We tend and inspect machines in customers' workshops, and we build our own field equipment. We need a seven-axis lightweight collaborative arm that a technician carries in, bolts to our stand and runs beside the customer's staff.

1. Volume: 40 arms a year.
2. Payload: 3 kg including the gripper, centred up to 50 mm beyond the tool face, held in any position.
3. Reach from the shoulder axis: at least 800 mm to the tool face with the arm stretched, and 650 mm with the tool square to the arm.
4. Rolling joints turn ±150°, bending joints ±100°, each at 100°/s or more.
5. Repeatability: ±0.1 mm.
6. Mass: 12.4 kg without the cabinet.
7. Safety to ISO 10218-1 and ISO/TS 15066: it notices contact, stays put when power fails, and one person can free it without drive power. Anyone nearby sees from any side that it is live.
8. Dry indoor use, 5 to 40 °C. No cables outside between foot and tool.
9. Our cabinet gives 48 V, 600 W, CAN, two stop lines and a release line for each joint. Its plugs are a 5-pin M12 L and a 12-pin M16.
10. Our stand has six M6 screws from below on a 130 mm circle, two 6 mm dowels on 155 mm, and a central opening for the plugs. The foot may be 190 mm across.
11. Grippers follow ISO 9409-1-31.5-4-M5, with a 20 mm spigot and a 5 mm dowel. They need 24 V, 1 A and CAN from a 4-pin M8 socket clear of the tool face.
12. A technician can change any joint's drive with hand tools.
13. Build cost: 15,000 euros an arm, with tooling spread over two years.

We turn, mill and assemble in house. Regular suppliers do sheet metal, welding, forging, extrusion, all common castings, plastics moulding, 3D printing, grinding, heat treatment, coating and circuit boards.

---

**Reach, and the torque that it costs**

At 650 mm with the tool square to the arm, the elbow should still be bent, because a straight arm cannot move along its own line. I take 385 mm from shoulder to elbow and 352 mm from elbow to wrist. At 650 mm the elbow then stands at about 56°. The tool face is 193 mm beyond the wrist, so the stretched reach is 385 + 352 + 193 = 930 mm.

The worst holding case is the arm level, with 3 kg centred 50 mm beyond the face. The arm's own weight is an estimate until the first arm is weighed.

| Joint | Load's share | Own weight | Total | Gear rated / peak | Motor × 100 | Brake × 100 |
|---|---|---|---|---|---|---|
| Shoulder | 3 × 9.81 × 0.98 = 29 N m | 32–36 | 61–65 | 67 / 157 | 140 | 120 |
| Elbow | 3 × 9.81 × 0.595 = 17.5 N m | 11–12 | 29–30 | 31 / 70 | 50 | 50 |
| Wrist | 3 × 9.81 × 0.243 = 7.2 N m | 1.5 | 8.7 | 10 / 36 | 25 | 20 |

J3 and J5 see the elbow's and the wrist's load when the joint after them is bent square, so they take the same drives. J1 carries no weight on a level stand, but it accelerates the whole arm and shares the shoulder's drive. J7 shares the wrist's.

**Choices that fix the layout**

| Question | Options | Outcome |
|---|---|---|
| How a bending joint is held | Fork round the drive; drive from one side | A fork adds two arms outside a 109 mm long drive. One crossed roller bearing takes the tilting moment, so the next link hangs from one side. |
| Gearing | Direct drive; planetary; strain wave | The 85 mm motor gives 1.4 N m against 65. A planetary's 3 arcmin of play is 0.8 mm at 930 mm. Strain wave, 100:1. |
| Number of drive sizes | One; three | Seven large drives have 7 × 2.01 = 14.1 kg of bought parts, over the whole mass target. Three sizes have 7.3 kg. |
| Link shells | Printed nylon; carbon; milled halves; castings | Nylon is about 40 times softer than aluminium. Carbon needs a laminator, whom we don't have, and sheds heat poorly. Halves need a seam. Investment castings win. |

Three sizes also serve the cost: 80 large, 80 medium and 120 small drives a year, instead of seven designs at 40.

**One hollow drive, made in three sizes**

Each drive is a module that slides into the mouth of a link. From output to rear it has the crossed roller bearing round the gear, a frameless motor, a spring-applied brake, two encoders and a ring-shaped board. The cable bores are 18, 13 and 10 mm.

The motor turns at 2,000 to 3,000 rpm for 120 to 180°/s. Its encoder gives smooth motion. A second, 17-bit encoder reads the output through the cable tube; one step is 0.045 mm at 930 mm. Gauges on the flexspline sense contact.

The housing is held by radial screws under the light ring: eight M4, twelve M3 or six M3. The housing's rim rests on the socket, so it can only tip over that edge. On the large drive, at 5 kN a screw and friction of 0.15, the screws resist 8 × 750 N × 46 mm = 276 N m of tilt against the 157 N m peak.

Steel stops act beyond the software limits. A full-speed strike on a large joint is estimated at 650 N m, so tooth and lug are hard steel and the blocks can be changed.

**Shells that carry load and heat**

Each link is one closed, curved A356 casting with a 1.5 mm basic wall. Link 1's narrowest section is about 86 mm across; as a plain tube it sees 157,000 / (π × 43² × 1.5) = 18 MPa at peak. The inside of the bend is much worse. There the wall grows to 6.5 mm on the first two links, which keeps the stress to an estimated 100 MPa. Heat-treated A356 yields at about 185 MPa but endures only some 60 MPa over millions of cycles, so how often the peak returns has to be worked out before release.

A casting cannot hold axes to 0.1 mm. Turned inserts are therefore bonded into milled seats with 0.2 mm of glue, in a jig that sets both axes.

**What each piece is made of**

| Pieces | Material | Process and what it asks |
|---|---|---|
| Six links | A356 | Investment cast round a soluble core, then heat-treated; open mouths for coring and milling |
| Pedestal, sockets, inserts, housings, shields, output flanges, hubs, tool carrier | 6061-T6 | Turned; features on circles, few settings |
| Cable tubes | 6061-T6 | Drawn tube, ground for the bearing |
| Motor shafts | 42CrMo4 | Turned, hardened, seats ground |
| Stop dogs and blocks | 450 HB wear steel | Milled from plate |
| Tool flange | 7075-T6 | Turned, hard anodised for repeated tool changes |
| Nose | PA12 | Printed; carries no tool load |
| Light rings | Opal polycarbonate | Turned and slit; 280 a year in four shapes pay for no mould |
| Connector plate | 5052-H32 | Laser cut |
| Drive boards | FR4 | Six layers, machine placed |

Gears, bearings, motors, brakes, encoders, seals and connectors are bought.

**Light all round each joint**

A blue LED strip lies 3 to 7 mm behind each opal ring, which spreads it into a band. The ring also hides the turning seam and the radial screws. It is slit, so it comes off without dismantling the arm.

**Cables that twist but don't pull**

Power and bus run from board to board through the hollow shafts. A grommet and a tie hold each cable at its ends, and the twist runs out in a loose turn inside the link. That turn also lets a drive be drawn out and unplugged. The bus cable's twelve cores are CAN, two stop lines, seven brake releases and their return. Either stop line removes torque and closes the brakes. A converter on the last board feeds the gripper.

**Building and servicing it**

1. Bond the inserts into the shells; build and test each drive on the bench.
2. Screw each drive's output to the link that it turns.
3. Working up from the pedestal, plug in the cables, slide the drive into its socket and tighten the radial screws.
4. Spring on the light ring and hook in its clip.

A drive comes out in the reverse order with hand tools; its cable ties are cut and renewed. The arm is then calibrated again.

**Check against the brief**

1. *Volume:* processes suit 40 a year.
2. *Payload:* to be tested. The estimates are 61–65 of 67 N m at the shoulder and 29–30 of 31 N m at the elbow, which is too close to call before the first arm is weighed; at 100 mm beyond the face the wrist reaches its rated 10 N m.
3. *Reach:* met, 930 mm against 800 and 737 mm against 650.
4. *Travel and speed:* ±170° rolling (±175° at the tool), ±120° bending (±100° at the shoulder); 120°/s at the slowest joints. Travel met by layout, against ±150° and ±100°; speed under load to be tested.
5. *Repeatability:* to be tested.
6. *Mass:* missed. 12.4 kg remains the budget, but the pieces add up to an estimated 14.2 kg. Cast shells are heavier than carbon ones would be. The bought drive parts alone are 7.3 kg, so I see no cheap way to shed the 1.8 kg: can your technician carry 14.2 kg instead? I won't release the design without your yes.
7. *Safety:* missed, because a full-speed strike on the stops can break a link, as the end of this text shows. Brakes, separate release, contact sensing and lights are provided; their compliance is to be tested. At 120° the shoulder's shells would close to an estimated 8 mm, which can trap a finger, so the controller stops J2 at ±100°. The pinch lies about 100 mm from the axis, so some 8 + 100 × 0.35 = 43 mm stay open. A fist can still be caught, and when the joint is freed by hand it closes further, up to its steel stop at 123°. J2's stop blocks must therefore move to just past 100°, and the speed near the fold be set so that the force on a fist keeps to ISO/TS 15066. The wrist's shells close to an estimated 15 mm at 120°, which can trap a finger too. Before release J6 must also be stopped at ±100°, which the brief allows; the model still lets it reach ±120°. Its blocks must move likewise. The elbow's gap at 120° has yet to be worked out; under 25 mm, J4 needs the same limit.
8. *Environment:* no outside cables. The light rings run with 0.7 mm gaps, enough only for dry rooms. Heat at 40 °C to be tested.
9. *Cabinet:* connectors and lines match. Lifting at full speed on three joints takes 65 × 2.09 + 30 × 2.62 + 8.7 × 3.14 = 242 W at the outputs. All seven at rated torque and speed would take 537 W before losses, so the controller must hold the motors to 500 W together and slow all joints in step. Gripper, lights, boards and brakes take another 24 + 14 + 14 + 9 = 61 W. The arm also needs a brake chopper and a release battery in your cabinet: does it have them?
10. *Stand:* the foot fits, 168 mm across of 190, with six M6 threads on 130 mm and two 6 mm dowel holes on 155 mm. Both sockets sit 40 mm off centre, so their plugs need a central opening about 105 mm wide: does your stand have it?
11. *Gripper:* pattern, spigot recess, dowel hole and side socket provided.
12. *Drive change:* possible by layout; to be tried with a technician.
13. *Cost:* not costed. Three drive sizes, turned parts, bought gear sets and unmoulded rings serve it. Quotes, our hours and the tooling over 80 arms must be added up before release.

One more weak spot: a full-speed strike also tilts the neighbouring joint's housing. J2's stops can put 650 N m on J1's housing, and J1's stops nearly as much on J2's with the arm stretched, beyond the 276 N m that the screws hold. The arm must be checked and calibrated after such a crash. Worse, the bends of the first two links would see 100 × 650 / 157 = 414 MPa, and even heat-treated A356 breaks at about 250 MPa, so the arm could fall on someone. Before release the stops must get a buffer that crushes before screws or shells give way. On the large joints that means below 276 N m, or 276 / 0.05 = 5,500 N at the lug, where the bends see 100 × 276 / 157 = 176 MPa; that is close to yield, so it must crush earlier still. The M3 screws, at 3 kN each, hold only 12 × 450 N × 33.5 mm = 181 N m on the medium housings and 6 × 450 N × 28.5 mm = 77 N m on the small ones, against strikes of 300 and 230 N m. Those joints need buffers too, and the share of a shoulder strike that reaches them may govern. The buffers' material and travel have to be worked out from the energy of the strike, and tried; J1 has only 3°, or 2.6 mm at the lug, between its software limit and its stop. The model that follows still has rigid stops.

design.py (build123d, millimetres) builds the pieces and their assembly, and ends with product, the parts list, where each made piece names the folder of its shop programs. Its other words: bodies: what moves as one, the first standing still; joins: how the copies of a body hold; joints: a tree, each at 0 in the pose drawn; couples: gears, screws, belts and cables; cables: drawn only; order: each copy with the way it comes from, and how far; show: about six seconds of the product at work; stands: false if it is held, hung or bolted down; mounted: what a wall, door or bench holds; yearly: how many are made in a year; spec: the ratings, loads, sizes and flows of such a product; drives: what moves each axis; tools: tool points with their payload. Part 1 of 3:

FILE: design.py
"""Seven-axis collaborative arm: thin link shells, a light ring over each joint, three sizes of hollow drive."""

import math
from collections import defaultdict
from functools import cache
from types import SimpleNamespace as Sizes

from build123d import *


# ---------------------------------------------------------------- axes
# J1, J3, J5 and J7 roll about their link; J2, J4 and J6 pitch across it.
SPAN = (104, 176, 165, 220, 138, 214, 125)  # floor, base ring, shoulder, upper arm ring, elbow, forearm ring, wrist, last ring
TOOL_FACE = 68  # from the last ring
POSE = (25, -11.5, 11, 97, -1, -53, 20)  # from the arm standing straight up, about each drive's own axis
LIMIT = (170, 100, 170, 120, 170, 120, 175)  # that of J2 ends before its shells can trap a finger
SPEED = (120, 120, 150, 150, 180, 180, 180)  # degrees a second
FACING = {1: 1, 3: 1, 5: -1}  # way along x in which each pitch drive looks out of its link
RING_OFFSET = {1: 4, 3: -14, 5: -14}  # of each pitch ring from the arm's centre line, along its drive
SLIT_AT = (90, 90, 180, 90, 180, 90, 330)  # where each light ring closes
RATIO = 100
PAYLOAD = 3  # kg

# ---------------------------------------------------------------- link shells
# A link is drawn with its pitch axis along x, that mouth facing +x, and its roll mouth facing -z.
# Its sections are ovals from the throat to the back. Rows: throat x, z, back x, z, half width; they steer a smooth curve.
# Leads: how far throat and back run straight from the roll mouth, and from the pitch mouth.
LINK_ROWS = {
    1: [(62, -118, -60, -116, 60), (49, -88, -62, -99, 54), (-2, -78, -79, -65, 53), (-18, -71, -105, -27, 57), (-19, -64, -104, 23, 59), (-16, -60, -82, 52, 59), (-12, -59, -48, 61, 59)],
    2: [(50, -109, -59, -120, 51), (35, -82, -75, -98, 44), (0, -82, -87, -73, 47), (-25, -72, -108, -30, 51), (-27, -64, -105, 24, 56), (-24, -60, -81, 56, 60), (-20, -59, -49, 62, 59)],
    3: [(57, -153, -61, -161, 49), (7, -135, -69, -102, 44), (-17, -87, -84, -51, 44), (-34, -64, -101, 1, 47), (-36, -54, -90, 41, 48), (-32, -49, -57, 52, 49)],
    4: [(43, -89, -42, -102, 43), (30, -72, -44, -79, 40), (3, -66, -50, -54, 40), (-8, -60, -64, -21, 41), (-8, -52, -76, 15, 47), (-3, -49, -65, 41, 49), (-1, -49, -38, 53, 49)],
    5: [(47, -142, -58, -156, 44), (18, -113, -76, -100, 40), (-13, -73, -87, -48, 39), (-33, -58, -91, -1, 41), (-34, -47, -82, 30, 43), (-30, -42, -57, 43, 42)],
    6: [(44, -76, -47, -87, 43), (36, -55, -52, -74, 43), (14, -56, -55, -65, 43), (-4, -55, -69, -42, 43), (-7, -47, -77, -2, 43), (-3, -42, -55, 32, 43), (1, -42, -31, 44, 42)],
}
LINK_LEADS = {1: (7, 21, 3, 12), 2: (13, 9, 3, 7), 3: (24, 10, 4, 8), 4: (19, 8, 3, 7), 5: (26, 15, 4, 13), 6: (12, 11, 3, 12)}
NOSE_OUTLINE = [(42, 0), (41.5, 20), (37.5, 36), (30.5, 49), (24, 56.6)]  # radius, height above the nose's mouth
LINK_WALL = 1.5
PAD = {1: 5, 2: 5, 3: 3.5, 4: 3, 5: 1.5, 6: 1}  # more wall at the throat of the bend
PAD_FADE = 6  # how fast it runs out toward the back
# From mouth to mouth: more wall toward the seats, which are milled out of it, and the share of the throat's pad
WALLS = [(0.9, 0), (0.7, 0), (0, 0), (0, 0.3), (0, 0.8), (0, 1), (0, 1), (0.1, 1), (0.9, 0.4), (0.9, 0)]
NOSE_WALL = 2.5
SEAT_WALL, SEAT_CORNER = 1.8, 2  # round an insert's seat, and the radius at its end
SEAT_STOCK, SEAT_RUN = 0.6, 14  # the wall is cast so much proud of a seat, and thins out over this length behind it
GLUE_GAP, BOND = 0.2, 20  # play and overlap of the inserts, which are bonded in a jig with gap-filling epoxy
SECTIONS, ROUND = 49, 32  # sections along a link, points round each
CROWD = 0.6  # the sections stand so much closer at the mouths, where the skin must run true over the seats

# ---------------------------------------------------------------- light rings
RING_PROUD, RING_WALL, RUNNING_GAP = 1, 1.5, 0.7
BASE_RING, BASE_RING_TOP = 130, 125
BEAD, BEAD_DEPTH, RIM_TOP = 1.2, 1, 2.7  # the ring's bead snaps in behind a rim
SLIT = 0.5  # the ring is sprung open to go on
CLIP_WIRE, CLIP_SPAN, CLIP_LEG, CLIP_Z = 1, 8, 4, 5.5  # a wire clip hooks the two ends together
CLIP_PULL = 0.4  # its legs stand so much closer than their holes, and draw the ring tight on its rim
STRIP_WIDTH, STRIP_THICK = 4, 1.2

# ---------------------------------------------------------------- pedestal and tool flange
FOOT_D, FOOT_H, CONE_D = 168, 10, 143
FOOT_DOWEL, FOOT_DOWEL_PCD = 6, 155
CONE_WALL, DECK = 2, 3
KNEE = (14, 17.5, 19)  # heights of the ring inside the foot that takes the screws
FOOT_POCKETS = ((135, 12, 7.5, 30), (130, 6, 15.5, 30), (157, 6, 7.5, 0))  # six of each under the foot: circle, width, depth, angle of the first
FOOT_POCKET_ARC = 40
FOOT_SCREW, FOOT_SCREWS, FOOT_PCD, FOOT_THREAD = 6, 6, 130, 11  # bolted from below
PLATE_D, PLATE_T, PLATE_RECESS, PLATE_PCD, PLATE_SCREW, FOOT_BORE = 118, 1.5, 6, 111, 3, 105
INLET_X, INLET_Y = 24, -32
INLET_SPOTS = {"Power": (-INLET_X, INLET_Y), "Bus": (INLET_X, INLET_Y)}  # their sockets are reached through a hole in the stand
BASE_LOOP = ((57, -24), (54, 30))  # corners of the cables' way round the inside of the pedestal
# IEC 61076-2 panel sockets: thread in the panel, flange and its height, tail, nut, bore and insert, room for the plug, circles of contacts, grams
PANEL = {
    "Power": Sizes(sold_as="M12 L, 5 pins, panel, front mount, 63 V, 16 A", thread=16, pitch=1.5, flange=20, face=4, tail=15, nut=19, nut_t=3,
                   bore=12, core=8.4, deep=9, contacts=((0, 1), (2.75, 4)), grams=(18, 2, 2.8)),
    "Bus": Sizes(sold_as="M16, 12 pins, panel, front mount, 60 V, 3 A", thread=18, pitch=0.75, flange=21, face=4, tail=15, nut=21, nut_t=3,
                 bore=14, core=11.6, deep=9, contacts=((1.6, 3), (4, 9)), grams=(18, 3, 3)),
    "Tool": Sizes(sold_as="M8 A, 4 pins, front mount with spanner flats and a potted, screened lead, 30 V, 3 A", thread=10, pitch=0.75, flange=13, face=3, tail=12, nut=12, nut_t=2.5,
                  bore=8, core=5.4, deep=7, contacts=((1.75, 4),), grams=(5, 1.3, 1)),
}
PANEL_PLAY = 0.3  # of a socket in its hole
TOOL_D, TOOL_RIM, TOOL_SPIGOT, TOOL_T = 46, 3, 40, 14
TOOL_PCD, TOOL_SCREW, TOOL_DOWEL, TOOL_RECESS = 31.5, 5, 5, 20  # ISO 9409-1-31.5-4-M5, with the 20 H7 recess as its pilot
TOOL_MOUTH = 0.5  # lead-in of the recess
TOOL_FIXING, TOOL_FIXING_L = 4, 12  # four screws from inside the carrier, between the tool's
TOOL_DOWEL_AT, TOOL_SINK, TOOL_SINK_DEPTH = 45, 4.7, 6.5  # their threads run out in holes of the face; only that of the tool's dowel is reamed wider
CARRIER_DOWEL, CARRIER_DOWEL_L, CARRIER_DOWEL_DEPTH, CARRIER_DOWEL_AT = 4, 10, 6, 112.5  # clocks the flange
REAM_STOCK, REAM_END = 0.2, 0.5  # a blind hole is drilled so much narrower and deeper than it is reamed
CARRIER_WALL, CARRIER_NECK, CARRIER_END, CARRIER_PILOT = 1.8, 43, 5, 4  # the pilot closes the recess from behind
SOCKET_AT, SOCKET_R, SOCKET_Z, SOCKET_TILT = 180, 36.5, 57, 25  # the tool's socket stands square to the nose's far side
SOCKET_BOSS, SOCKET_WALL = 18, 3
TOOL_HOLE, TOOL_GROMMET_AT = 9, 16  # the way of its cable and plug through the carrier, and the grommet's rim behind the socket's seat

# ---------------------------------------------------------------- drives
PITCH = {2: 0.4, 2.5: 0.45, 3: 0.5, 4: 0.7, 5: 0.8, 6: 1}  # ISO metric coarse
CLEAR = {2: 2.4, 2.5: 2.9, 3: 3.4, 4: 4.5}  # ISO 273 clearance holes
HEAD = {2: 3.8, 2.5: 4.5, 3: 5.5, 4: 7}  # ISO 4762
KEY = {2: 1.5, 2.5: 2, 3: 2.5, 4: 3}
SINK = {2: 4.2, 2.5: 5, 3: 6, 4: 7.5}  # counterbores
CSK_HEAD, CSK_DEEP = 6.72, 0.25  # ISO 10642 M3, and how far it lies under a round face
FIT = 0.03  # play of a pilot, off the shaft
GEAR_FIT = 0.015  # of the ground pilots between circular spline, output bearing and flexspline
BALL_PLAY = 0.02  # the tube's bearing is bonded into the encoder hub, whose seat keeps this play once the hub is pressed in
SLIDE = 0.01  # off the tube, g6: that bearing's inner ring floats on it
SHAFT_STEP = 0.1  # the ends of the motor shaft are so much thinner than its seats, so that the bearings slip over them
PIN_PLAY = 0.03  # a pin in aluminium is set in retaining compound, in a hole that is reamed so much over
EDGE = 0.3  # lead-in chamfer
SEAL_W, BOARD_T = 4, 1.6
SPRING_H, SPRING_T, SPRING_PRESS = 1.2, 0.4, 0.4  # wave spring: fitted height, strip, and how much higher it stands when free
RIM_H, LIP, SLEEVE_WALL, WEB = 2.5, 1.5, 1.3, 1.5
FLANGE_T, FLANGE_ROOM, HUB_H, TUBE_WALL = 4, 2.2, 7, 1
SPIGOT, FLEX_SKIN = 1.2, 0.6  # length and wall of the spigots of flexspline and output flange; the flexspline's barrel and diaphragm
O_RING, O_GROOVE, O_WIDTH = 1, 0.8, 1.3
POCKET_PCD, POCKET_W, POCKET_DEPTH = 61, 6, 6.5  # a ring pocket lightens the large housing and end shield
INSERT_POCKET_PCD, INSERT_POCKET, INSERT_POCKET_ARC, INSERT_FLOOR = 103, 8, 25, 3  # pockets between the screws lighten the large insert
LAND = 2.5  # under each end of the large rotor
CORNER = 1.5  # left by the mill
# Hard stops: the tooth of a steel dog on the output meets the lug of a steel block in the socket, at 173, at 123 on the pitch axes and at 176 on J7.
# They are sized for a strike at full speed: 650 N m on the large drives, 300 on the medium ones, 230 on J5 and J6 and 120 on J7.
TOOTH, TOOL_TOOTH, TOOL_MESH = 7, 4, 1.2  # degrees that tooth and lug each take up; those of J7, and how far they overlap there
STOP_GAP, ROOT = 0.5, 0.5  # between the dog and what it passes; radius at the foot of tooth and lug
BLOCK_W, BLOCK_FLOOR, BLOCK_PLAY = 5.5, 1, 0.1  # the block lies in a pocket, whose ends take the blow
BLOCK_SCREW, BLOCK_SCREW_L, BLOCK_SCREW_AT = 3, 8, 14  # two screws from below keep it from tipping
BLOCK_STEP = 100  # between a socket's two pockets; a roll axis has a block in the first, a pitch axis in both
INDEX_L, INDEX_PROUD, INDEX_PLAY, INDEX_HOLE = 10, 3.5, 0.02, 0.05  # a radial dowel, bonded on the floor of its hole, clocks the housing in a slot of the socket
UNDER_HEAD = 3.5  # socket wall under a radial screw
KEEPER, KEEPER_L = 2, 10
SHIELD_SCREW, SHIELD_SCREW_L = 3, 8
EAR_T, STUD = 3, 5
TUBE_BALL_W, TUBE_BALL_RING = 4, 1
READER, READ_HEAD, AIR_GAP = (5, 5, 0.9), (4, 8, 2.1), 0.4  # of the output's and of the motor's encoder: radial, along the track, height
MOTOR_POLE, MOTOR_RING_W, MOTOR_RING_T = 2, 3.5, 1.4
SENSOR_HOLE, LEAD_HOLE, LIGHT_SLEEVE, BUSH_L, BUSH_WALL, GROMMET_H = 2.5, 3, 12, 5, 0.5, 3
BUS_D, TOOL_CABLE, HALL_D, LEAD_D = 3, 2.5, 2, 1.5
SQUEEZE, BRAID_END = 0.2, 5  # of each cable in its grommet; how far the power cable's braid stands out of it
TIE_W, TIE_T, TIE_HOLE, TIE_AT = 1.8, 0.8, 2.2, 4.5  # cable ties, so far in front of each inlet
SLACK_AT = {1: (0.4, 0), 2: (0.3, 240), 3: (0.3, 0), 4: (0.3, 0), 5: (0.5, 0), 6: (0.6, 0)}  # in each link: share of the run, angle about it
TOOL_LOOP = ((-3, 17, 51.3), (17, 13, 51.3), (17, -13, 51.3), (-2, -15, 46))  # corners of the tool cable's loose turn in the carrier
# Angles in a drive; the link's neck lies toward 90 and the light strip's lead at 0, as does the stop dog's tooth on the output.
NECK_AT, DOWEL_AT, EAR_AT, SHIELD_AT, MOTOR_AT, HALL_AT, OUTLET_AT, BRAKE_AT, SENSOR_AT, BUS_AT = 90, 9, 30, 60, 240, 0, 285, 312, 290, 22
# Board connectors: width, depth, height with the plug in. Power inlet and motor plug are MR30; the plugs of the outlets pass the bore.
PLUGS = {"Power inlet": (12, 20, 5.3), "Power outlet": (10.6, 6, 16), "Wrist power outlet": (8.8, 4.4, 15), "Bus inlet": (9, 7, 5), "Bus outlet": (9, 4.2, 6), "Tool outlet": (9, 4.2, 6),
         "Motor plug": (11, 5.3, 21), "Hall plug": (8, 3, 6.3), "Sensor plug": (6, 3.4, 5.7), "Brake plug": (5, 3.4, 5.7), "Light plug": (5, 5, 3.4)}
SIDEWAYS = ("Power inlet", "Bus inlet", "Light plug")
MOTOR_HEADER, MOTOR_NOSE = 10, 6  # height of the board's half of the motor plug, and how far the other half enters it
# Three pins each: pitch, offset in y, hole
THROUGH_PINS = {"Power inlet": (3.5, -7, 1.7), "Power outlet": (3, 0, 1.4), "Wrist power outlet": (2.5, 0, 1.2), "Motor plug": (3.5, 0, 1.7)}


class Drive:
    """One size of drive. z runs along the axis toward the output, from the mouth of the link that holds the motor."""

    def __init__(s, name, **sizes):
        s.name = name
        vars(s).update(sizes)
        s.seat = s.skin - 2 * SEAT_WALL
        s.sleeve = s.seat - 2 * GLUE_GAP
        s.pilot = s.stator + 7
        s.rim = s.pilot / 2 + 0.7
        s.lip = s.ledge / 2 - LIP
        s.board = s.pilot - 2
        s.hub_seat = s.shaft_bore + 0.3
        s.tube = s.bore + 2 * TUBE_WALL
        s.journal = s.tube - SLIDE
        s.shaft_end = s.shaft - SHAFT_STEP
        s.block_pcd = s.rim + s.lip
        s.overhang = (s.motor_l - s.stack) / 2
        # toward the output
        s.z_radial = s.z_gear / 2
        s.z_cam = s.z_gear + 2.5
        s.z_inner = s.z_gear + s.spline_w
        s.z_outer = s.z_inner + 1.5
        s.z_dog = s.z_outer - s.dog_ear - s.screw
        s.z_flex = s.z_outer + s.roller_w
        s.z_flange = s.z_flex + s.flex_t
        s.z_diaphragm = s.z_flange - SPIGOT
        s.z_insert = s.z_flange + FLANGE_T
        s.z_insert_end = s.z_insert + 2 * s.screw + 0.5
        s.z_hub = s.z_insert + HUB_H
        # toward the board
        s.z_wall = s.z_gear - SEAL_W - 1 - s.ball_w
        s.z_stack = s.z_wall - 1 - s.overhang
        s.z_shield = s.z_stack - s.stack - s.overhang - 1
        s.z_brake = s.z_shield - s.ball_w - SPRING_H - 1.3
        s.z_shield_screw = (s.z_shield + s.z_brake) / 2
        s.z_end = s.z_brake - 1
        s.z_board = s.z_brake - s.pillar
        s.z_track = s.z_board + READER[2] + AIR_GAP
        s.z_tube = s.z_track + 0.7
        s.z_rear = s.z_board + READ_HEAD[2] + AIR_GAP + MOTOR_RING_T
        s.z_tail = s.z_rear + 1
        s.z_journal = s.z_rear + TUBE_BALL_W + 1
        s.seats = (s.z_shield - s.ball_w - 0.5, s.z_shield), (s.z_wall, s.z_wall + s.ball_w + 0.5)  # of the motor's bearings on the shaft
        s.z_back = s.z_board - BOARD_T
        # screw circles; the radial screws stand in groups, so that a driver passes the links' necks
        s.radials = [s.group_at + 2 * k * 360 / s.n + angle for k in range(s.n // 2) for angle in s.group]
        s.spline_at = NECK_AT + 180 / s.n
        s.spline_grip = s.spline_screw - 1.6 * s.screw
        s.lead_r = s.rear_pcd / 2
        s.sensor_r = (s.teeth_d + s.race) / 4
        s.notch_r = s.ledge / 2 - 0.8
        # places of the cables in the bore, and of connectors, readers and ties on the board: x, y, turn
        s.lanes = {"Power": (0, -0.23 * s.bore), "Bus": (0, 0.25 * s.bore), "Sensor": (0.34 * s.bore, -0.14 * s.bore)}
        r = s.board / 2 - 5.5
        s.back_plugs = {"Power inlet": (-s.inlet_x, s.inlet_y - PLUGS["Power inlet"][1] / 2, 0), "Bus inlet": (s.inlet_x - 2, s.inlet_y - PLUGS["Bus inlet"][1] / 2, 0),
                        s.outlet: (0, s.outlet_y, 180), "Bus outlet": (*polar(r, BUS_AT), BUS_AT + 90), "Sensor plug": (*polar(r, SENSOR_AT), SENSOR_AT + 90),
                        "Light plug": (r - 2, 0, -90)}  # on the back, so that its lead goes through the pilot bore ahead of the board
        s.front_plugs = {name: (*polar(s.lead_r, at), at + 90) for name, at in (("Motor plug", MOTOR_AT), ("Hall plug", HALL_AT), ("Brake plug", BRAKE_AT))}
        s.reader, s.read_head = (0, s.nonius_r), (s.poles * MOTOR_POLE / 2 / math.pi, 0)
        s.ties = {lane: (s.back_plugs[f"{lane} inlet"][0], s.inlet_y + TIE_AT, d) for lane, d in (("Power", s.inlet_d), ("Bus", BUS_D))}  # x, y, cable


def polar(r, angle):
    return r * math.cos(math.radians(angle)), r * math.sin(math.radians(angle))


LARGE = Drive(
    "Large", skin=118, band=22, ledge=109, z_ledge=14, bonded=30, z_gear=9, bore=18, power_d=4.5, core_d=1.7, phase_d=4,
    n=8, group_at=44, group=(-5, 5), screw=4, fine=3, radial_screw=12, spline_screw=30, output_screw=30, dog_screw=35, cam_screw=12,
    pin=4, dowel=35, dog_dowel=14, index=5, dog_ear=2, mesh=3, block_at=175, block_arc=36,
    size=25, teeth_d=63.5, spline_w=10, spline_pcd=77, cam_pcd=29, flex_t=3, rated=67, peak=157,  # strain wave gear
    gear=110, race=89.5, roller=4, roller_w=16, output_pcd=102, o_ring=91, spline_ring=68,  # crossed roller bearing
    stator=85, stack=13, motor_l=24, stator_bore=63, rotor_bore=51, stator_rim=2.2, motor_nm=1.4, amps=9.2,
    shaft=40, shaft_bore=37, ball_d=50, ball_w=6, ball_name=6708, waves=8, preload=100, tube_seal=35, tube_ball=27, tube_ball_name=6704, hub_press=0.04,
    nonius=34, nonius_pole=1.5, nonius_r=13.48, chip="iC-MU150", motor_ring=49.5, poles=72,  # encoders
    brake_d=69, brake_l=13, brake_nm=1.2, rear_pcd=76, pillar=19, inlet_x=24, inlet_y=16, inlet_d=4.5, outlet="Power outlet", outlet_y=24,
    grams=dict(spline=215, flex=140, cam=175, inner=290, outer=400, stack=164, windings=171, rotor=120, ball=11, tube_ball=5.9, brake=255, disc=22, ring=8, motor_ring=3))
MEDIUM = Drive(
    "Medium", skin=97, band=20, ledge=84, z_ledge=12, bonded=BOND, z_gear=8, bore=13, power_d=4, core_d=1.5, phase_d=3.4,
    n=8, group_at=45, group=(-11, 0, 11), screw=3, fine=2.5, radial_screw=10, spline_screw=22, output_screw=25, dog_screw=30, cam_screw=8,
    pin=3, dowel=30, dog_dowel=12, index=4, dog_ear=1.5, mesh=2, block_at=175, block_arc=28,
    size=17, teeth_d=43.2, spline_w=6.5, spline_pcd=54, cam_pcd=21.5, flex_t=2.5, rated=31, peak=70,  # the high-torque series
    gear=80, race=64, roller=3, roller_w=13, output_pcd=74, o_ring=66, spline_ring=46,
    stator=60, stack=10, motor_l=19, stator_bore=43, rotor_bore=33, stator_rim=1.8, motor_nm=0.5, amps=5.5,
    shaft=30, shaft_bore=27, ball_d=37, ball_w=4, ball_name=6706, waves=6, preload=70, tube_seal=26, tube_ball=21, tube_ball_name=6702, hub_press=0.03,
    nonius=29, nonius_pole=1.28, nonius_r=11.24, chip="iC-MU", motor_ring=44.5, poles=64,
    brake_d=48, brake_l=10, brake_nm=0.5, rear_pcd=54, pillar=16, inlet_x=16, inlet_y=17, inlet_d=4.5, outlet="Power outlet", outlet_y=18,
    grams=dict(spline=65, flex=55, cam=50, inner=135, outer=185, stack=68, windings=72, rotor=54, ball=4, tube_ball=3.6, brake=85, disc=9, ring=5, motor_ring=2.6))
SMALL = Drive(
    "Small", skin=84, band=16, ledge=74, z_ledge=12, bonded=BOND, z_gear=8, bore=10, power_d=3.5, core_d=1.3, phase_d=3,
    n=6, group_at=30, group=(-6.5, 6.5), screw=3, fine=2.5, radial_screw=10, spline_screw=22, output_screw=25, dog_screw=30, cam_screw=8,
    pin=3, dowel=30, dog_dowel=12, index=4, dog_ear=1.5, mesh=2, block_at=225, block_arc=36,
    size=14, teeth_d=35.6, spline_w=6, spline_pcd=44, cam_pcd=18.5, flex_t=2.5, rated=10, peak=36,  # the high-torque series
    gear=70, race=54, roller=3, roller_w=12.5, output_pcd=64, o_ring=56, spline_ring=37,
    stator=50, stack=8, motor_l=16, stator_bore=35, rotor_bore=26, stator_rim=1.6, motor_nm=0.25, amps=3.4,
    shaft=25, shaft_bore=22.2, ball_d=32, ball_w=4, ball_name=6705, waves=5, preload=50, tube_seal=22, tube_ball=18, tube_ball_name=6701, hub_press=0.03,
    nonius=29, nonius_pole=1.28, nonius_r=11.24, chip="iC-MU", motor_ring=38, poles=54,
    brake_d=39, brake_l=9, brake_nm=0.2, rear_pcd=45, pillar=15, inlet_x=13.5, inlet_y=14, inlet_d=4, outlet="Wrist power outlet", outlet_y=16,
    grams=dict(spline=43, flex=43, cam=30, inner=95, outer=150, stack=40, windings=45, rotor=33, ball=3.5, tube_ball=3.1, brake=48, disc=6, ring=5, motor_ring=2.2))
DRIVES = (LARGE, LARGE, MEDIUM, MEDIUM, SMALL, SMALL, SMALL)
LAST = len(DRIVES) - 1  # it has a narrower stop, and feeds the tool instead of another drive
BOARDS = ("Large", "Large", "Medium", "Medium", "Small", "Wrist", "Tool")  # those of J5 and J6 differ in their fuse
PEDESTAL_H = SPAN[0] - LARGE.band / 2
Z_TOOL = SMALL.band / 2 + TOOL_FACE  # in the last drive
Z_CARRIER = Z_TOOL - TOOL_T
TOOL_SOCKET = Rot(0, 0, SOCKET_AT) * Pos(SOCKET_R, 0, SOCKET_Z) * Rot(0, 90 - SOCKET_TILT, 0)  # its seat, looking out
UP, DOWN = (Align.CENTER, Align.CENTER, Align.MIN), (Align.CENTER, Align.CENTER, Align.MAX)


# ---------------------------------------------------------------- sketches and patterns
def outline(outside, inside):
    """The section of a turned piece. Both lists run toward +z; a corner is radius, z and perhaps a chamfer."""
    corners, points = [*outside, *inside[::-1]], []
    for k, (r, z, *cut) in enumerate(corners):
        for r2, z2, *_ in (corners[k - 1], corners[(k + 1) % len(corners)]) if cut else ():
            part = cut[0] / math.hypot(r2 - r, z2 - z)
            points.append((r + (r2 - r) * part, z + (z2 - z) * part))
        points += [] if cut else [(r, z)]
    return points


def section(outside, inside):
    with BuildSketch(Plane.XZ) as sketch:
        Polygon(*outline(outside, inside), align=None)
    return sketch.sketch


def annulus(outer, inner, z0, z1, edge=None):
    """The section of a plain ring, by its diameters."""
    cut = (edge,) if edge else ()
    return section([(outer / 2, z0, *cut), (outer / 2, z1, *cut)], [(inner / 2, z0, *cut), (inner / 2, z1, *cut)])


def arc_slot(pcd, width, angle):
    """A round-ended band along a bolt circle, with its middle on +x."""
    with BuildSketch() as sketch:
        with BuildLine(mode=Mode.PRIVATE):
            arc = CenterArc((0, 0), pcd / 2, -angle / 2, angle)
        SlotArc(arc, width)
    return sketch.sketch


def sector(inner, outer, angle):
    """A piece of a ring between two radial flanks, with its middle on +x."""
    with BuildSketch() as sketch:
        Circle(outer)
        Circle(inner, mode=Mode.SUBTRACT)
        Polygon((0, 0), polar(2 * outer, -angle / 2), polar(2 * outer, angle / 2), align=None, mode=Mode.INTERSECT)
    return sketch.sketch


def circle(pcd, z, count, start=0, flip=False):
    """Places on a bolt circle, looking toward +z or, flipped, toward -z."""
    return [Rot(0, 0, start + k * 360 / count) * Pos(pcd / 2, 0, z) * Rot(180 * flip, 0, 0) for k in range(count)]


def spokes(r, z, angles):
    """Places that look away from the axis."""
    return [Rot(0, 0, angle) * Pos(r, 0, z) * Rot(0, 90, 0) for angle in angles]


def thread_depth(size, engaged):
    return round(engaged + 1.5 * PITCH[size] + 0.05, 1)


def drill_depth(size, engaged):
    return round(thread_depth(size, engaged) + 1.5 * PITCH[size] + 0.1, 1)


def output_screws(s, z, flip=False):
    return circle(s.output_pcd, z, s.n, 180 / s.n, flip)


def output_dowel(s, z):
    return circle(s.output_pcd, z, 1, DOWEL_AT)


def dog_dowel(s, z):
    return circle(s.output_pcd, z, 1, -DOWEL_AT)


def block_places(s, count=2):
    return [Rot(0, 0, s.block_at + k * BLOCK_STEP) for k in range(count)]


def block_screws(s, z, flip=False):
    return [circle(s.block_pcd, z, 1, side * BLOCK_SCREW_AT, flip)[0] for side in (-1, 1)]


def tool_fixings(z, flip=False):
    return circle(TOOL_PCD, z, 4, TOOL_DOWEL_AT, flip)


def keepers(s, z):
    return circle(s.output_pcd, z, s.n // 2, 360 / s.n)


def shield_screws(s, r):
    return spokes(r, s.z_shield_screw, [SHIELD_AT + 120 * k for k in range(3)])


# ---------------------------------------------------------------- link shells
def blend(rows):
    """Sections along the cubic B-spline that the rows steer."""
    spans = len(rows) - 3
    knots, sections = [0, 0, 0, *range(spans + 1), spans, spans, spans], []
    for i in range(SECTIONS):
        share = i / (SECTIONS - 1)
        t = spans * (share - CROWD * math.sin(math.tau * share) / math.tau)
        k = min(int(t), spans - 1)
        near = rows[k:k + 4]
        for level in (1, 2, 3):
            shares = [(t - knots[k + j + level]) / (knots[k + j + 4] - knots[k + j + level]) for j in range(4 - level)]
            near = [[a + (b - a) * share for a, b in zip(near[j], near[j + 1])] for j, share in enumerate(shares)]
        sections.append(near[0])
    return sections


def oval(x0, z0, x1, z1, half):
    """Points round a section, starting at the throat."""
    middle, along = Vector((x0 + x1) / 2, 0, (z0 + z1) / 2), Vector((x0 - x1) / 2, 0, (z0 - z1) / 2)
    return [middle + along * math.cos(k * math.tau / ROUND) + Vector(0, half, 0) * math.sin(k * math.tau / ROUND) for k in range(ROUND)]


def hollow(ovals, walls):
    """The same sections, one wall further in; the pad fades from the throat to the back."""
    inner = []
    for i, (points, (wall, pad)) in enumerate(zip(ovals, walls)):
        onward = [Vector(0, 0, 1)] * ROUND if i == 0 else [Vector(1, 0, 0)] * ROUND if i == SECTIONS - 1 else [b - a for a, b in zip(ovals[i - 1], ovals[i + 1])]
        inner.append([p + onward[k].cross(points[(k + 1) % ROUND] - points[k - 1]).normalized() * (wall + pad * math.cos(k * math.pi / ROUND) ** PAD_FADE)
                      for k, p in enumerate(points)])
    return inner


def backed(points, place, s, depth, shares):
    """A section of the hollow, drawn in where the skin leans away from a seat, so that the wall backs the bonded sleeve to its end."""
    out, drawn = place.z_axis.direction, []
    for p, share in zip(points, shares):
        behind = (place.position - p).dot(out)
        spoke = p - place.position + out * behind
        run = min(max(behind - depth + SEAT_CORNER, 0) / SEAT_RUN, 1)
        drawn.append(p - spoke.normalized() * max(spoke.length - s.seat / 2 + SEAT_STOCK, 0) * share * math.cos(run * math.pi / 2) ** 2)
    return drawn


def hoop(points):
    """A closed curve through the points, in four quarters."""
    points, n = points + points[:2], ROUND // 4
    ways = [(points[k + 1] - points[(k - 1) % ROUND]) * (math.pi / ROUND / math.sin(math.tau / ROUND)) for k in range(ROUND + 1)]
    return Wire([Edge.make_spline(points[k:k + n + 1], [ways[k], ways[k + n]], parameters=list(range(n + 1)), scale=False) for k in range(0, ROUND, n)])


def link_mouths(k):
    """Link k lies between J(k) and J(k + 1). For its roll mouth and its pitch mouth: a place that looks out, the drive, and the depth of the seat."""
    roll, pitch = (k - 1, k) if k % 2 else (k, k - 1)
    a, b = DRIVES[roll], DRIVES[pitch]
    x = (RING_OFFSET[pitch] if k % 2 else -RING_OFFSET[pitch]) - b.band / 2
    return [(Pos(0, 0, a.band / 2 - SPAN[k]) * Rot(180, 0, 0), a, (a.bonded if k % 2 else BOND) + SEAT_CORNER),
            (Pos(x, 0, 0) * Rot(0, 90, 0), b, (BOND if k % 2 else b.bonded) + SEAT_CORNER)]


def link_hoops(k):
    """The sections of the skin, and those of the hollow."""
    (roll, a, _), (pitch, b, _) = mouths = link_mouths(k)
    r, z, big, x, lead = a.skin / 2, roll.position.Z, b.skin / 2, pitch.position.X, LINK_LEADS[k]
    rows = [(r, z, -r, z, r), (r, z + lead[0], -r, z + lead[1], r), *LINK_ROWS[k], (x - lead[2], -big, x - lead[3], big, big), (x, -big, x, big, big)]
    outer = [oval(*row) for row in blend(rows)]
    inner = hollow(outer, blend([(LINK_WALL + more, share * PAD[k]) for more, share in WALLS]))
    third, back = SECTIONS // 3, [min(1, 2 * math.sin(i * math.pi / ROUND) ** 4) for i in range(ROUND)]  # the throat of a pitch mouth is shorter than its seat
    inner[:third] = [backed(points, *mouths[0], [1] * ROUND) for points in inner[:third]]
    inner[-third:] = [backed(points, *mouths[1], back) for points in inner[-third:]]
    return [hoop(points) for points in outer], [hoop(points) for points in inner]


def link_seat(s, depth):
    with BuildPart() as seat:
        Cylinder(s.seat / 2, depth, align=DOWN)
        fillet(seat.edges().sort_by(Axis.Z)[0], SEAT_CORNER)
    return seat.part


def make_link(k):
    outer, inner = link_hoops(k)
    with BuildPart() as link:
        loft([Face(wire) for wire in outer])
        for place, s, depth in link_mouths(k):  # seats of the two inserts
            with Locations(place):
                add(link_seat(s, depth), mode=Mode.SUBTRACT)
        add(Solid.make_loft(inner), mode=Mode.SUBTRACT)
    return link.part


def make_nose():
    s = SMALL
    outer = [(r, s.band + z) for r, z in NOSE_OUTLINE]
    inner = [(s.seat / 2 - 1.2, s.band + BOND + 0.5), *[(r - NOSE_WALL * 1.1, z - NOSE_WALL / 3) for r, z in outer[2:4]], (TOOL_SPIGOT / 2 + GLUE_GAP, Z_TOOL - TOOL_RIM - 2)]
    with BuildPart() as nose:
        with BuildSketch(Plane.XZ):
            with BuildLine():
                Spline(*outer, tangents=[(0, 1), (-1, 1)])
                Polyline(outer[-1], (inner[-1][0], outer[-1][1]), inner[-1])
                Spline(*inner)
                Polyline(inner[0], (s.seat / 2, inner[0][1]), (s.seat / 2, s.band), outer[0])
            make_face()
        revolve(axis=Axis.Z)
        socket = PANEL["Tool"]
        with Locations(TOOL_SOCKET):  # boss of the tool's socket
            Cylinder(SOCKET_BOSS / 2, SOCKET_WALL + socket.nut_t, align=DOWN)
            Cylinder((socket.thread + PANEL_PLAY) / 2, socket.tail, align=DOWN, mode=Mode.SUBTRACT)
        with BuildSketch(Plane(TOOL_SOCKET).offset(-SOCKET_WALL)):  # its nut can't turn, so it is screwed in and out from outside
            RegularPolygon((socket.nut + PANEL_PLAY) / 2, 6, major_radius=False)
        extrude(amount=-socket.nut_t - 1, mode=Mode.SUBTRACT)
    return nose.part


# ---------------------------------------------------------------- turned pieces but for pedestal, light rings and tool flange
def collar(s, ring):
    """What a light ring covers. Outside: the bead's groove, its rim and the light strip's ledge. Inside: the housing's seat, and the track of the stop dog."""
    rim = ring / 2 - RING_WALL - 0.05
    outside = [(rim - BEAD_DEPTH, 0), (rim - BEAD_DEPTH, BEAD), (rim, BEAD), (rim, RIM_TOP, 0.5), (s.ledge / 2, RIM_TOP), (s.ledge / 2, s.z_ledge, EDGE)]
    inside = [(s.pilot / 2, s.z_gear, EDGE), (s.lip, s.z_gear), (s.lip, s.z_ledge)]
    return outside, inside


def index_slot(s):
    """Its outer end, width and floor."""
    return s.pilot / 2 + INDEX_PROUD + CORNER, s.index + INDEX_PLAY, s.z_radial - s.index / 2 - 0.5


def collar_cuts(s):
    """Radial screws, the pockets of the stop blocks, the slot for the housing's dowel and the way for the light strip's lead."""
    end, width, floor = index_slot(s)
    with BuildPart() as cuts:
        with BuildSketch(Plane.XY.offset(BLOCK_FLOOR)), Locations(*block_places(s)):
            add(arc_slot(s.block_pcd, BLOCK_W + BLOCK_PLAY, s.block_arc))
        extrude(amount=s.z_gear - BLOCK_FLOOR)
        with Locations(*block_places(s)), Locations(*block_screws(s, BLOCK_FLOOR)):
            Cylinder(CLEAR[BLOCK_SCREW] / 2, BLOCK_FLOOR + DECK, align=DOWN)
        with BuildSketch(Plane.XY.offset(floor)), PolarLocations(end, 1, NECK_AT):
            RectangleRounded(INDEX_L, width, CORNER, align=(Align.MAX, Align.CENTER))
        extrude(amount=s.z_gear - floor)
        with Locations(*spokes(s.pilot / 2 + UNDER_HEAD, s.z_radial, s.radials)):
            Cylinder(SINK[s.screw] / 2, s.band, align=UP)
            Cylinder(CLEAR[s.screw] / 2, UNDER_HEAD + 1, align=DOWN)
        with Locations((s.notch_r, 0, -DECK - 1)):
            Cylinder(LEAD_HOLE / 2, s.band + DECK, align=UP)
    return cuts.part


def socket_section(s):
    r, (outside, inside) = s.sleeve / 2, collar(s, s.skin + 2 * RING_PROUD)
    return ([(r, -BOND, 0.5), (r, 0), *outside],
            [(r - SLEEVE_WALL, -BOND), (r - SLEEVE_WALL, -WEB), (s.pilot / 2, -WEB, EDGE), *inside])


def make_socket(s):
    """Bonded into a link's mouth; the drive housing is pushed in and held by radial screws."""
    with BuildPart() as socket:
        revolve(section(*socket_section(s)), Axis.Z)
        add(collar_cuts(s), mode=Mode.SUBTRACT)
    return socket.part


def pedestal_section():
    """z = 0 is the mouth, as in a socket."""
    floor, (outside, inside) = -PEDESTAL_H, collar(LARGE, BASE_RING)
    wall = CONE_D / 2 - CONE_WALL - 1.2
    knee = [(r, floor + z) for r, z in zip((FOOT_BORE / 2, FOOT_PCD / 2 - FOOT_SCREW + 1, wall), KNEE)]
    return ([(FOOT_D / 2, floor, 0.5), (FOOT_D / 2, floor + FOOT_H, 1), (CONE_D / 2, floor + FOOT_H), (BASE_RING / 2, 0), *outside],
            [(PLATE_D / 2 + 0.5, floor, 0.5), (PLATE_D / 2 + 0.5, floor + PLATE_RECESS), (FOOT_BORE / 2, floor + PLATE_RECESS), *knee,
             (wall, floor + KNEE[-1] + 6), (BASE_RING / 2 - CONE_WALL, -DECK), (LARGE.pilot / 2, -DECK, EDGE), *inside])


def make_pedestal():
    floor = -PEDESTAL_H
    with BuildPart() as pedestal:
        revolve(section(*pedestal_section()), Axis.Z)
        add(collar_cuts(LARGE), mode=Mode.SUBTRACT)
        for pcd, width, depth, first in FOOT_POCKETS:
            with BuildSketch(Plane.XY.offset(floor)), PolarLocations(0, FOOT_SCREWS, first):
                add(arc_slot(pcd, width, FOOT_POCKET_ARC))
            extrude(amount=depth, mode=Mode.SUBTRACT)
        with Locations(*circle(FOOT_DOWEL_PCD, floor + FOOT_H, 2, 90)):
            Cylinder(FOOT_DOWEL / 2, FOOT_H, align=DOWN, mode=Mode.SUBTRACT)
        with Locations(*circle(FOOT_PCD, floor, FOOT_SCREWS)):
            Cylinder(FOOT_SCREW / 2, drill_depth(FOOT_SCREW, FOOT_THREAD), align=UP, mode=Mode.SUBTRACT)
        with Locations(*circle(PLATE_PCD, floor + PLATE_RECESS, 4, 45)):
            Cylinder(PLATE_SCREW / 2, drill_depth(PLATE_SCREW, 6 - PLATE_T), align=UP, mode=Mode.SUBTRACT)
    return pedestal.part


def make_connector_plate():
    with BuildPart() as plate:
        with BuildSketch():
            Circle(PLATE_D / 2)
            with PolarLocations(PLATE_PCD / 2, 4, 45):
                Circle(CLEAR[PLATE_SCREW] / 2, mode=Mode.SUBTRACT)
            for name, at in INLET_SPOTS.items():
                with Locations(at):
                    Circle((PANEL[name].thread + PANEL_PLAY) / 2, mode=Mode.SUBTRACT)
        extrude(amount=PLATE_T)
    return plate.part


def light_ring_section(s, base=False):
    r, top = BASE_RING / 2 if base else s.skin / 2 + RING_PROUD, s.band - RUNNING_GAP
    bead = [(r - RING_WALL - BEAD_DEPTH, 0), (r - RING_WALL - BEAD_DEPTH, BEAD - 0.1), (r - RING_WALL, BEAD - 0.1)]
    if not base:
        return [(r, 0, EDGE), (r, top, EDGE)], [*bead, (r - RING_WALL, top)]
    small = BASE_RING_TOP / 2
    return ([(r, 0, EDGE), (r, RIM_TOP + 1), (small, top, 1.2)],
            [*bead, (r - RING_WALL, RIM_TOP + 1), (small - RING_WALL, top - RING_WALL), (s.skin / 2 - 0.5, top - RING_WALL), (s.skin / 2 - 0.5, top)])


def clip_holes(r):
    return [Pos(r, side * CLIP_SPAN / 2, CLIP_Z) * Rot(0, 90, 0) for side in (-1, 1)]


def make_light_ring(s, base=False):
    """Diffuser over the radial screws and the turning seam."""
    with BuildPart() as ring:
        revolve(section(*light_ring_section(s, base)), Axis.Z)
        Box(BASE_RING, SLIT, 3 * s.band, align=(Align.MIN, Align.CENTER, Align.CENTER), mode=Mode.SUBTRACT)
        with Locations(*clip_holes(0)):
            Cylinder(CLIP_WIRE / 2, BASE_RING, align=UP, mode=Mode.SUBTRACT)
    return ring.part


def insert_section(s):
    r, land, stop = s.sleeve / 2, s.output_pcd / 2 + s.screw + 0.5, s.skin / 2 - 1.2
    end = min(s.band + s.bonded, s.z_insert_end)
    outside = [(stop, s.band - BEAD), (stop, s.band), (r, s.band), (r, end, 0.5)] + [(land, end), (land, s.z_insert_end, EDGE)] * (end < s.z_insert_end)
    relief = [(r - SLEEVE_WALL, s.band - BEAD), (r - SLEEVE_WALL, s.z_flange), (s.gear / 2, s.z_flange, 0.5)]
    bore = s.output_pcd / 2 - s.screw - 1
    return outside, [*relief, (s.gear / 2, s.z_insert), (bore, s.z_insert), (bore, s.z_insert_end, EDGE)]


def insert_holes(s):
    with BuildPart() as holes:
        with Locations(*output_screws(s, s.z_insert)):
            Cylinder(s.screw / 2, s.z_insert_end - s.z_insert, align=UP)
        with Locations(*output_dowel(s, s.z_insert)):
            Cylinder(s.pin / 2, s.z_insert_end - s.z_insert, align=UP)
    return holes.part


def make_insert(s):
    """Bonded into the link that a drive turns; it centres the output flange and takes the output's screws."""
    with BuildPart() as insert:
        revolve(section(*insert_section(s)), Axis.Z)
        add(insert_holes(s), mode=Mode.SUBTRACT)
        if s is LARGE:
            with BuildSketch(Plane.XY.offset(s.z_insert + INSERT_FLOOR)), PolarLocations(0, s.n - 1, 360 / s.n, 360 - 360 / s.n):
                add(arc_slot(INSERT_POCKET_PCD, INSERT_POCKET, INSERT_POCKET_ARC))
            extrude(amount=s.z_insert_end - s.z_insert, mode=Mode.SUBTRACT)
    return insert.part


def carrier_section():
    s, r, pilot, top = SMALL, CARRIER_NECK / 2, (TOOL_RECESS - FIT) / 2, Z_CARRIER + CARRIER_PILOT
    outside, inside = insert_section(s)
    bore, neck = inside[-1][0], Z_CARRIER - CARRIER_END
    return ([*outside, (bore + 1.5, s.z_insert_end), (r, neck), (r, Z_CARRIER, EDGE), (pilot, Z_CARRIER), (pilot, top, EDGE)],
            [*inside[:-1], (bore, s.z_insert_end - 2), (r - CARRIER_WALL, neck), (0, neck), (0, top)])


def make_tool_carrier():
    """The last output insert, drawn out through the nose to the tool flange; its black pilot is the floor of the tool's recess."""
    with BuildPart() as carrier:
        revolve(section(*carrier_section()), Axis.Z)
        add(insert_holes(SMALL), mode=Mode.SUBTRACT)
        with Locations(*tool_fixings(Z_CARRIER)):
            Cylinder(CLEAR[TOOL_FIXING] / 2, CARRIER_END, align=DOWN, mode=Mode.SUBTRACT)
        with Locations(*circle(TOOL_PCD, Z_CARRIER, 1, CARRIER_DOWEL_AT)):
            Cylinder((CARRIER_DOWEL + PIN_PLAY) / 2, CARRIER_END, align=DOWN, mode=Mode.SUBTRACT)
        with Locations(TOOL_SOCKET):
            Cylinder(TOOL_HOLE / 2, TOOL_GROMMET_AT + 1, align=DOWN, mode=Mode.SUBTRACT)
    return carrier.part


def tool_flange_section():
    """z = 0 is the tool face."""
    return ([(TOOL_SPIGOT / 2, -TOOL_T, EDGE), (TOOL_SPIGOT / 2, -TOOL_RIM), (TOOL_D / 2, -TOOL_RIM), (TOOL_D / 2, 0, 0.8)],
            [(TOOL_RECESS / 2, -TOOL_T, TOOL_MOUTH), (TOOL_RECESS / 2, 0, TOOL_MOUTH)])


def make_tool_flange():
    with BuildPart() as flange:
        revolve(section(*tool_flange_section()), Axis.Z)
        with PolarLocations(TOOL_PCD / 2, 4):
            Cylinder(TOOL_SCREW / 2, TOOL_T, align=DOWN, mode=Mode.SUBTRACT)
        with Locations(*tool_fixings(0)):
            Cylinder(TOOL_FIXING / 2, TOOL_T, align=DOWN, mode=Mode.SUBTRACT)
            Cylinder(TOOL_SINK / 2, TOOL_SINK_DEPTH, align=DOWN, mode=Mode.SUBTRACT)
        with Locations(tool_fixings(0)[0]):
            Cylinder(TOOL_DOWEL / 2, TOOL_SINK_DEPTH - REAM_END, align=DOWN, mode=Mode.SUBTRACT)
        with Locations(*circle(TOOL_PCD, -TOOL_T, 1, CARRIER_DOWEL_AT)):
            Cylinder(CARRIER_DOWEL / 2, CARRIER_DOWEL_DEPTH, align=UP, mode=Mode.SUBTRACT)
            Cylinder((CARRIER_DOWEL - REAM_STOCK) / 2, CARRIER_DOWEL_DEPTH + REAM_END, align=UP, mode=Mode.SUBTRACT)
    return flange.part


def housing_section(s):
    r, pilot = s.stator / 2, (s.pilot - FIT) / 2
    web, seal, shoulder, ball = s.shaft / 2 + 2, s.shaft / 2 + 3.5, r - s.stator_rim + 0.8, (s.ball_d + FIT) / 2
    groove = s.spline_ring / 2 + O_RING
    return ([(pilot - 0.2, s.z_end, EDGE), (pilot - 0.2, s.z_shield + 1.5), (r + 2, s.z_shield + 5), (r + 2, -DECK - 3.5), (pilot, -DECK + 0.5),
             (pilot, s.z_gear), (s.rim, s.z_gear), (s.rim, s.z_gear + RIM_H, EDGE)],
            [(r + 0.6, s.z_end, EDGE), (r + 0.6, s.z_shield), (r + 0.025, s.z_shield), (r + 0.025, s.z_stack), (shoulder, s.z_stack), (shoulder, s.z_wall),
             (ball, s.z_wall, EDGE), (ball, s.z_wall + s.ball_w), (web, s.z_wall + s.ball_w), (web, s.z_gear - SEAL_W),
             (seal, s.z_gear - SEAL_W), (seal, s.z_gear - O_GROOVE, EDGE), (groove, s.z_gear - O_GROOVE), (groove, s.z_gear),
             (r, s.z_gear), (r, s.z_gear + RIM_H, EDGE)])


def make_housing(s):
    """Holds stator, front bearing and seal; the circular spline seats in its front, on an O-ring."""
    with BuildPart() as housing:
        revolve(section(*housing_section(s)), Axis.Z)
        if s is LARGE:
            revolve(annulus(POCKET_PCD + POCKET_W, POCKET_PCD - POCKET_W, s.z_gear - O_GROOVE - POCKET_DEPTH, s.z_gear), Axis.Z, mode=Mode.SUBTRACT)
        with Locations(*circle(s.spline_pcd, s.z_gear, s.n, s.spline_at)):
            Cylinder(s.screw / 2, drill_depth(s.screw, s.spline_screw - s.spline_grip), align=DOWN, mode=Mode.SUBTRACT)
        with Locations(*spokes(s.pilot / 2, s.z_radial, s.radials)):
            Cylinder(s.screw / 2, drill_depth(s.screw, s.radial_screw - UNDER_HEAD), align=DOWN, mode=Mode.SUBTRACT)
        with Locations(*spokes(s.pilot / 2, s.z_radial, [NECK_AT])):
            Cylinder((s.index + INDEX_HOLE) / 2, INDEX_L - INDEX_PROUD, align=DOWN, mode=Mode.SUBTRACT)
        with Locations(*shield_screws(s, s.pilot / 2 - 0.2 - CSK_DEEP)):
            CounterSinkHole(CLEAR[SHIELD_SCREW] / 2, CSK_HEAD / 2, 4, 90)
    return housing.part


def shield_section(s):
    r, lip, floor = s.stator / 2 + 0.6 - FIT / 2, s.shaft / 2 + 2, s.z_shield - s.ball_w - SPRING_H
    return [(r, s.z_brake, EDGE), (r, s.z_shield, 0.2)], [(lip, s.z_brake), (lip, floor), (s.ball_d / 2, floor), (s.ball_d / 2, s.z_shield, EDGE)]


def plug_notch(s):
    """Radius of its floor, and width."""
    width, depth, _ = PLUGS["Motor plug"]
    return s.lead_r - depth / 2, width + 0.1


def make_shield(s):
    """End shield: rear bearing, brake and board pillars; a notch in its rim holds the plug of the motor's leads."""
    with BuildPart() as shield:
        revolve(section(*shield_section(s)), Axis.Z)
        if s is LARGE:
            revolve(annulus(POCKET_PCD + POCKET_W, POCKET_PCD - POCKET_W, s.z_brake, s.z_brake + POCKET_DEPTH), Axis.Z, mode=Mode.SUBTRACT)
        with Locations(*circle(s.rear_pcd, s.z_brake, 6, EAR_AT)):
            Cylinder(s.fine / 2, s.z_shield - s.z_brake, align=UP, mode=Mode.SUBTRACT)
        with BuildSketch(Plane.XY.offset(s.z_brake)):
            floor, width = plug_notch(s)
            with PolarLocations(floor, 1, MOTOR_AT):
                RectangleRounded(width, width, CORNER, align=(Align.MIN, Align.CENTER))
            with PolarLocations(s.lead_r, 1, HALL_AT):
                Circle(LEAD_HOLE / 2)
        extrude(amount=s.z_shield - s.z_brake, mode=Mode.SUBTRACT)
        with Locations(*shield_screws(s, s.stator / 2 + 0.6)):
            Cylinder(SHIELD_SCREW / 2, drill_depth(SHIELD_SCREW, SHIELD_SCREW_L - 2.4), align=DOWN, mode=Mode.SUBTRACT)
    return shield.part


def shaft_section(s):
    r, seat, front, back = s.shaft / 2, (s.rotor_bore - FIT) / 2, s.z_stack + 2, s.z_stack - s.stack - 2
    if seat > r + 3:  # the rotor sits on two lands
        hub = [(r + 1.1, s.z_shield), (r + 1.1, back), (seat, back, EDGE), (seat, back + LAND), (r, back + LAND), (r, front - LAND), (seat, front - LAND)]
    else:
        hub = [(seat, s.z_shield, EDGE) if seat > r + 1 else (seat, s.z_shield)]
    end, (rear, _), (_, fore) = s.shaft_end / 2, *s.seats
    return ([(end, s.z_tail, EDGE), (end, rear), (r, rear), (r, s.z_shield), *hub, (seat, front), (seat + 1, front), (seat + 1, front + 1.2),
             (r + 1.1, front + 1.2), (r + 1.1, s.z_wall), (r, s.z_wall), (r, fore), (end, fore), (end, s.z_cam, 0.5)],
            [(s.hub_seat / 2, s.z_tail), (s.hub_seat / 2, s.z_tail + TUBE_BALL_W + 1), (s.shaft_bore / 2, s.z_tail + TUBE_BALL_W + 1), (s.shaft_bore / 2, s.z_cam - 6 - SEAL_W - 2),
             (s.tube_seal / 2, s.z_cam - 6 - SEAL_W), (s.tube_seal / 2, s.z_cam - 5), (s.tube / 2 + 0.5, s.z_cam - 5), (s.tube / 2 + 0.5, s.z_cam, EDGE)])


def make_shaft(s):
    """Hollow motor shaft: the wave generator is screwed to its front, and two flats drive the brake disc."""
    with BuildPart() as shaft:
        revolve(section(*shaft_section(s)), Axis.Z)
        with Locations(*circle(s.cam_pcd, s.z_cam, 4)):
            Cylinder(s.fine / 2, 5, align=DOWN, mode=Mode.SUBTRACT)
        with Locations(*circle(s.shaft - 1, s.z_brake - 1, 2)):
            Box(1, s.shaft, s.pillar, align=(Align.MIN, Align.CENTER, Align.MAX), mode=Mode.SUBTRACT)
    return shaft.part

def hub_section(s):
    r, pilot, sleeve, ball, shoulder = s.motor_ring / 2, (s.motor_ring - FIT) / 2 - MOTOR_RING_W, (s.hub_seat + s.hub_press) / 2, (s.tube_ball + s.hub_press + BALL_PLAY) / 2, s.z_rear + TUBE_BALL_W
    return ([(pilot, s.z_rear - 0.5, 0.2), (pilot, s.z_rear), (r, s.z_rear), (r, s.z_tail), (sleeve, s.z_tail), (sleeve, shoulder + 1.2, EDGE)],
            [(ball, s.z_rear - 0.5, EDGE), (ball, shoulder), (ball - 0.8, shoulder), (ball - 0.8, shoulder + 1.2)])


def make_hub(s):
    """Pressed into the motor shaft's tail while the shaft's front stands on an anvil: it carries the motor's encoder ring, and the bearing that centres the cable tube."""
    with BuildPart() as hub:
        revolve(section(*hub_section(s)), Axis.Z)
    return hub.part


def flange_section(s):
    r, hub, room, seat = (s.gear - FIT) / 2, s.tube / 2 + 2.5, s.z_flange + FLANGE_ROOM, (s.tube + FIT) / 2
    spigot, tip = (s.race - FIT) / 2, s.z_diaphragm + 0.2
    return ([(spigot, tip, EDGE), (spigot, s.z_flange), (r, s.z_flange, EDGE), (r, s.z_insert, EDGE), (hub, s.z_insert), (hub, s.z_hub, EDGE)],
            [(s.race / 2 - SPIGOT, tip), (s.race / 2 - SPIGOT, room), (seat, room, EDGE), (seat, s.z_hub - 4), (s.bore / 2, s.z_hub - 4), (s.bore / 2, s.z_hub, EDGE)])


def make_flange(s):
    """Output flange: centred in the flexspline, it closes the gear and carries the cable tube."""
    with BuildPart() as flange:
        revolve(section(*flange_section(s)), Axis.Z)
        with Locations(*output_screws(s, s.z_insert)):
            Cylinder(CLEAR[s.screw] / 2, FLANGE_T, align=DOWN, mode=Mode.SUBTRACT)
        with Locations(*keepers(s, s.z_insert)):
            Cylinder(CLEAR[KEEPER] / 2, FLANGE_T, align=DOWN, mode=Mode.SUBTRACT)
            Cylinder(SINK[KEEPER] / 2, KEEPER + 0.2, align=DOWN, mode=Mode.SUBTRACT)
        with Locations(*output_dowel(s, s.z_insert)):
            Cylinder(s.pin / 2 + 0.1, FLANGE_T, align=DOWN, mode=Mode.SUBTRACT)
        with Locations(*circle(2 * s.sensor_r, s.z_insert, 1)):
            Cylinder(SENSOR_HOLE / 2, FLANGE_T, align=DOWN, mode=Mode.SUBTRACT)
    return flange.part


def stop_steps(j):
    """Of joint j + 1: the angle of tooth and lug; the heights of the block's back, the tooth's tip and the lug's top."""
    s = DRIVES[j]
    (angle, mesh), top = (TOOL_TOOTH, TOOL_MESH) if j == LAST else (TOOTH, s.mesh), s.z_dog - STOP_GAP
    return angle, top - mesh - STOP_GAP, top - mesh, top


def dog_steps(s):
    """Half the length of the block between the two screws' heads; the tooth's inner and outer radius."""
    r, head = s.output_pcd / 2, HEAD[s.screw] / 2
    return round(polar(r, 180 / s.n)[1] - head - EDGE, 1), max(s.rim + STOP_GAP, r - head), min(s.lip - STOP_GAP, r + head)


def roots(part, z):
    """The two edges at the foot of a tooth or lug."""
    return part.edges().filter_by(GeomType.LINE).filter_by_position(Axis.Z, z - 0.01, z + 0.01).sort_by(lambda edge: abs(edge.center().Y))[:2]


def make_dog(j):
    """Two dowels take its load into the output bearing, and two output screws hold it down; its tooth runs in the socket's track and meets the lug flat."""
    s, (angle, _, tip, _) = DRIVES[j], stop_steps(j)
    half, inner, outer = dog_steps(s)
    with BuildPart() as dog:
        with BuildSketch(Plane.XY.offset(s.z_dog)):
            add(arc_slot(s.output_pcd, HEAD[s.screw], 360 / s.n))
            with PolarLocations(s.output_pcd / 2, s.n, 180 / s.n):
                Circle(CLEAR[s.screw] / 2, mode=Mode.SUBTRACT)
            with Locations(*output_dowel(s, 0), *dog_dowel(s, 0)):
                Circle(s.pin / 2, mode=Mode.SUBTRACT)
        extrude(amount=s.z_outer - s.z_dog)
        with Locations(*circle(2 * half, s.z_dog, 2, 90)):  # the ears
            Box(s.gear, s.gear, s.screw, align=(Align.MIN, Align.CENTER, Align.MIN), mode=Mode.SUBTRACT)
        with BuildSketch(Plane.XY.offset(tip)):
            add(sector(inner, outer, angle))
        extrude(amount=s.z_dog - tip)
        fillet(roots(dog, s.z_dog), ROOT)
    return dog.part
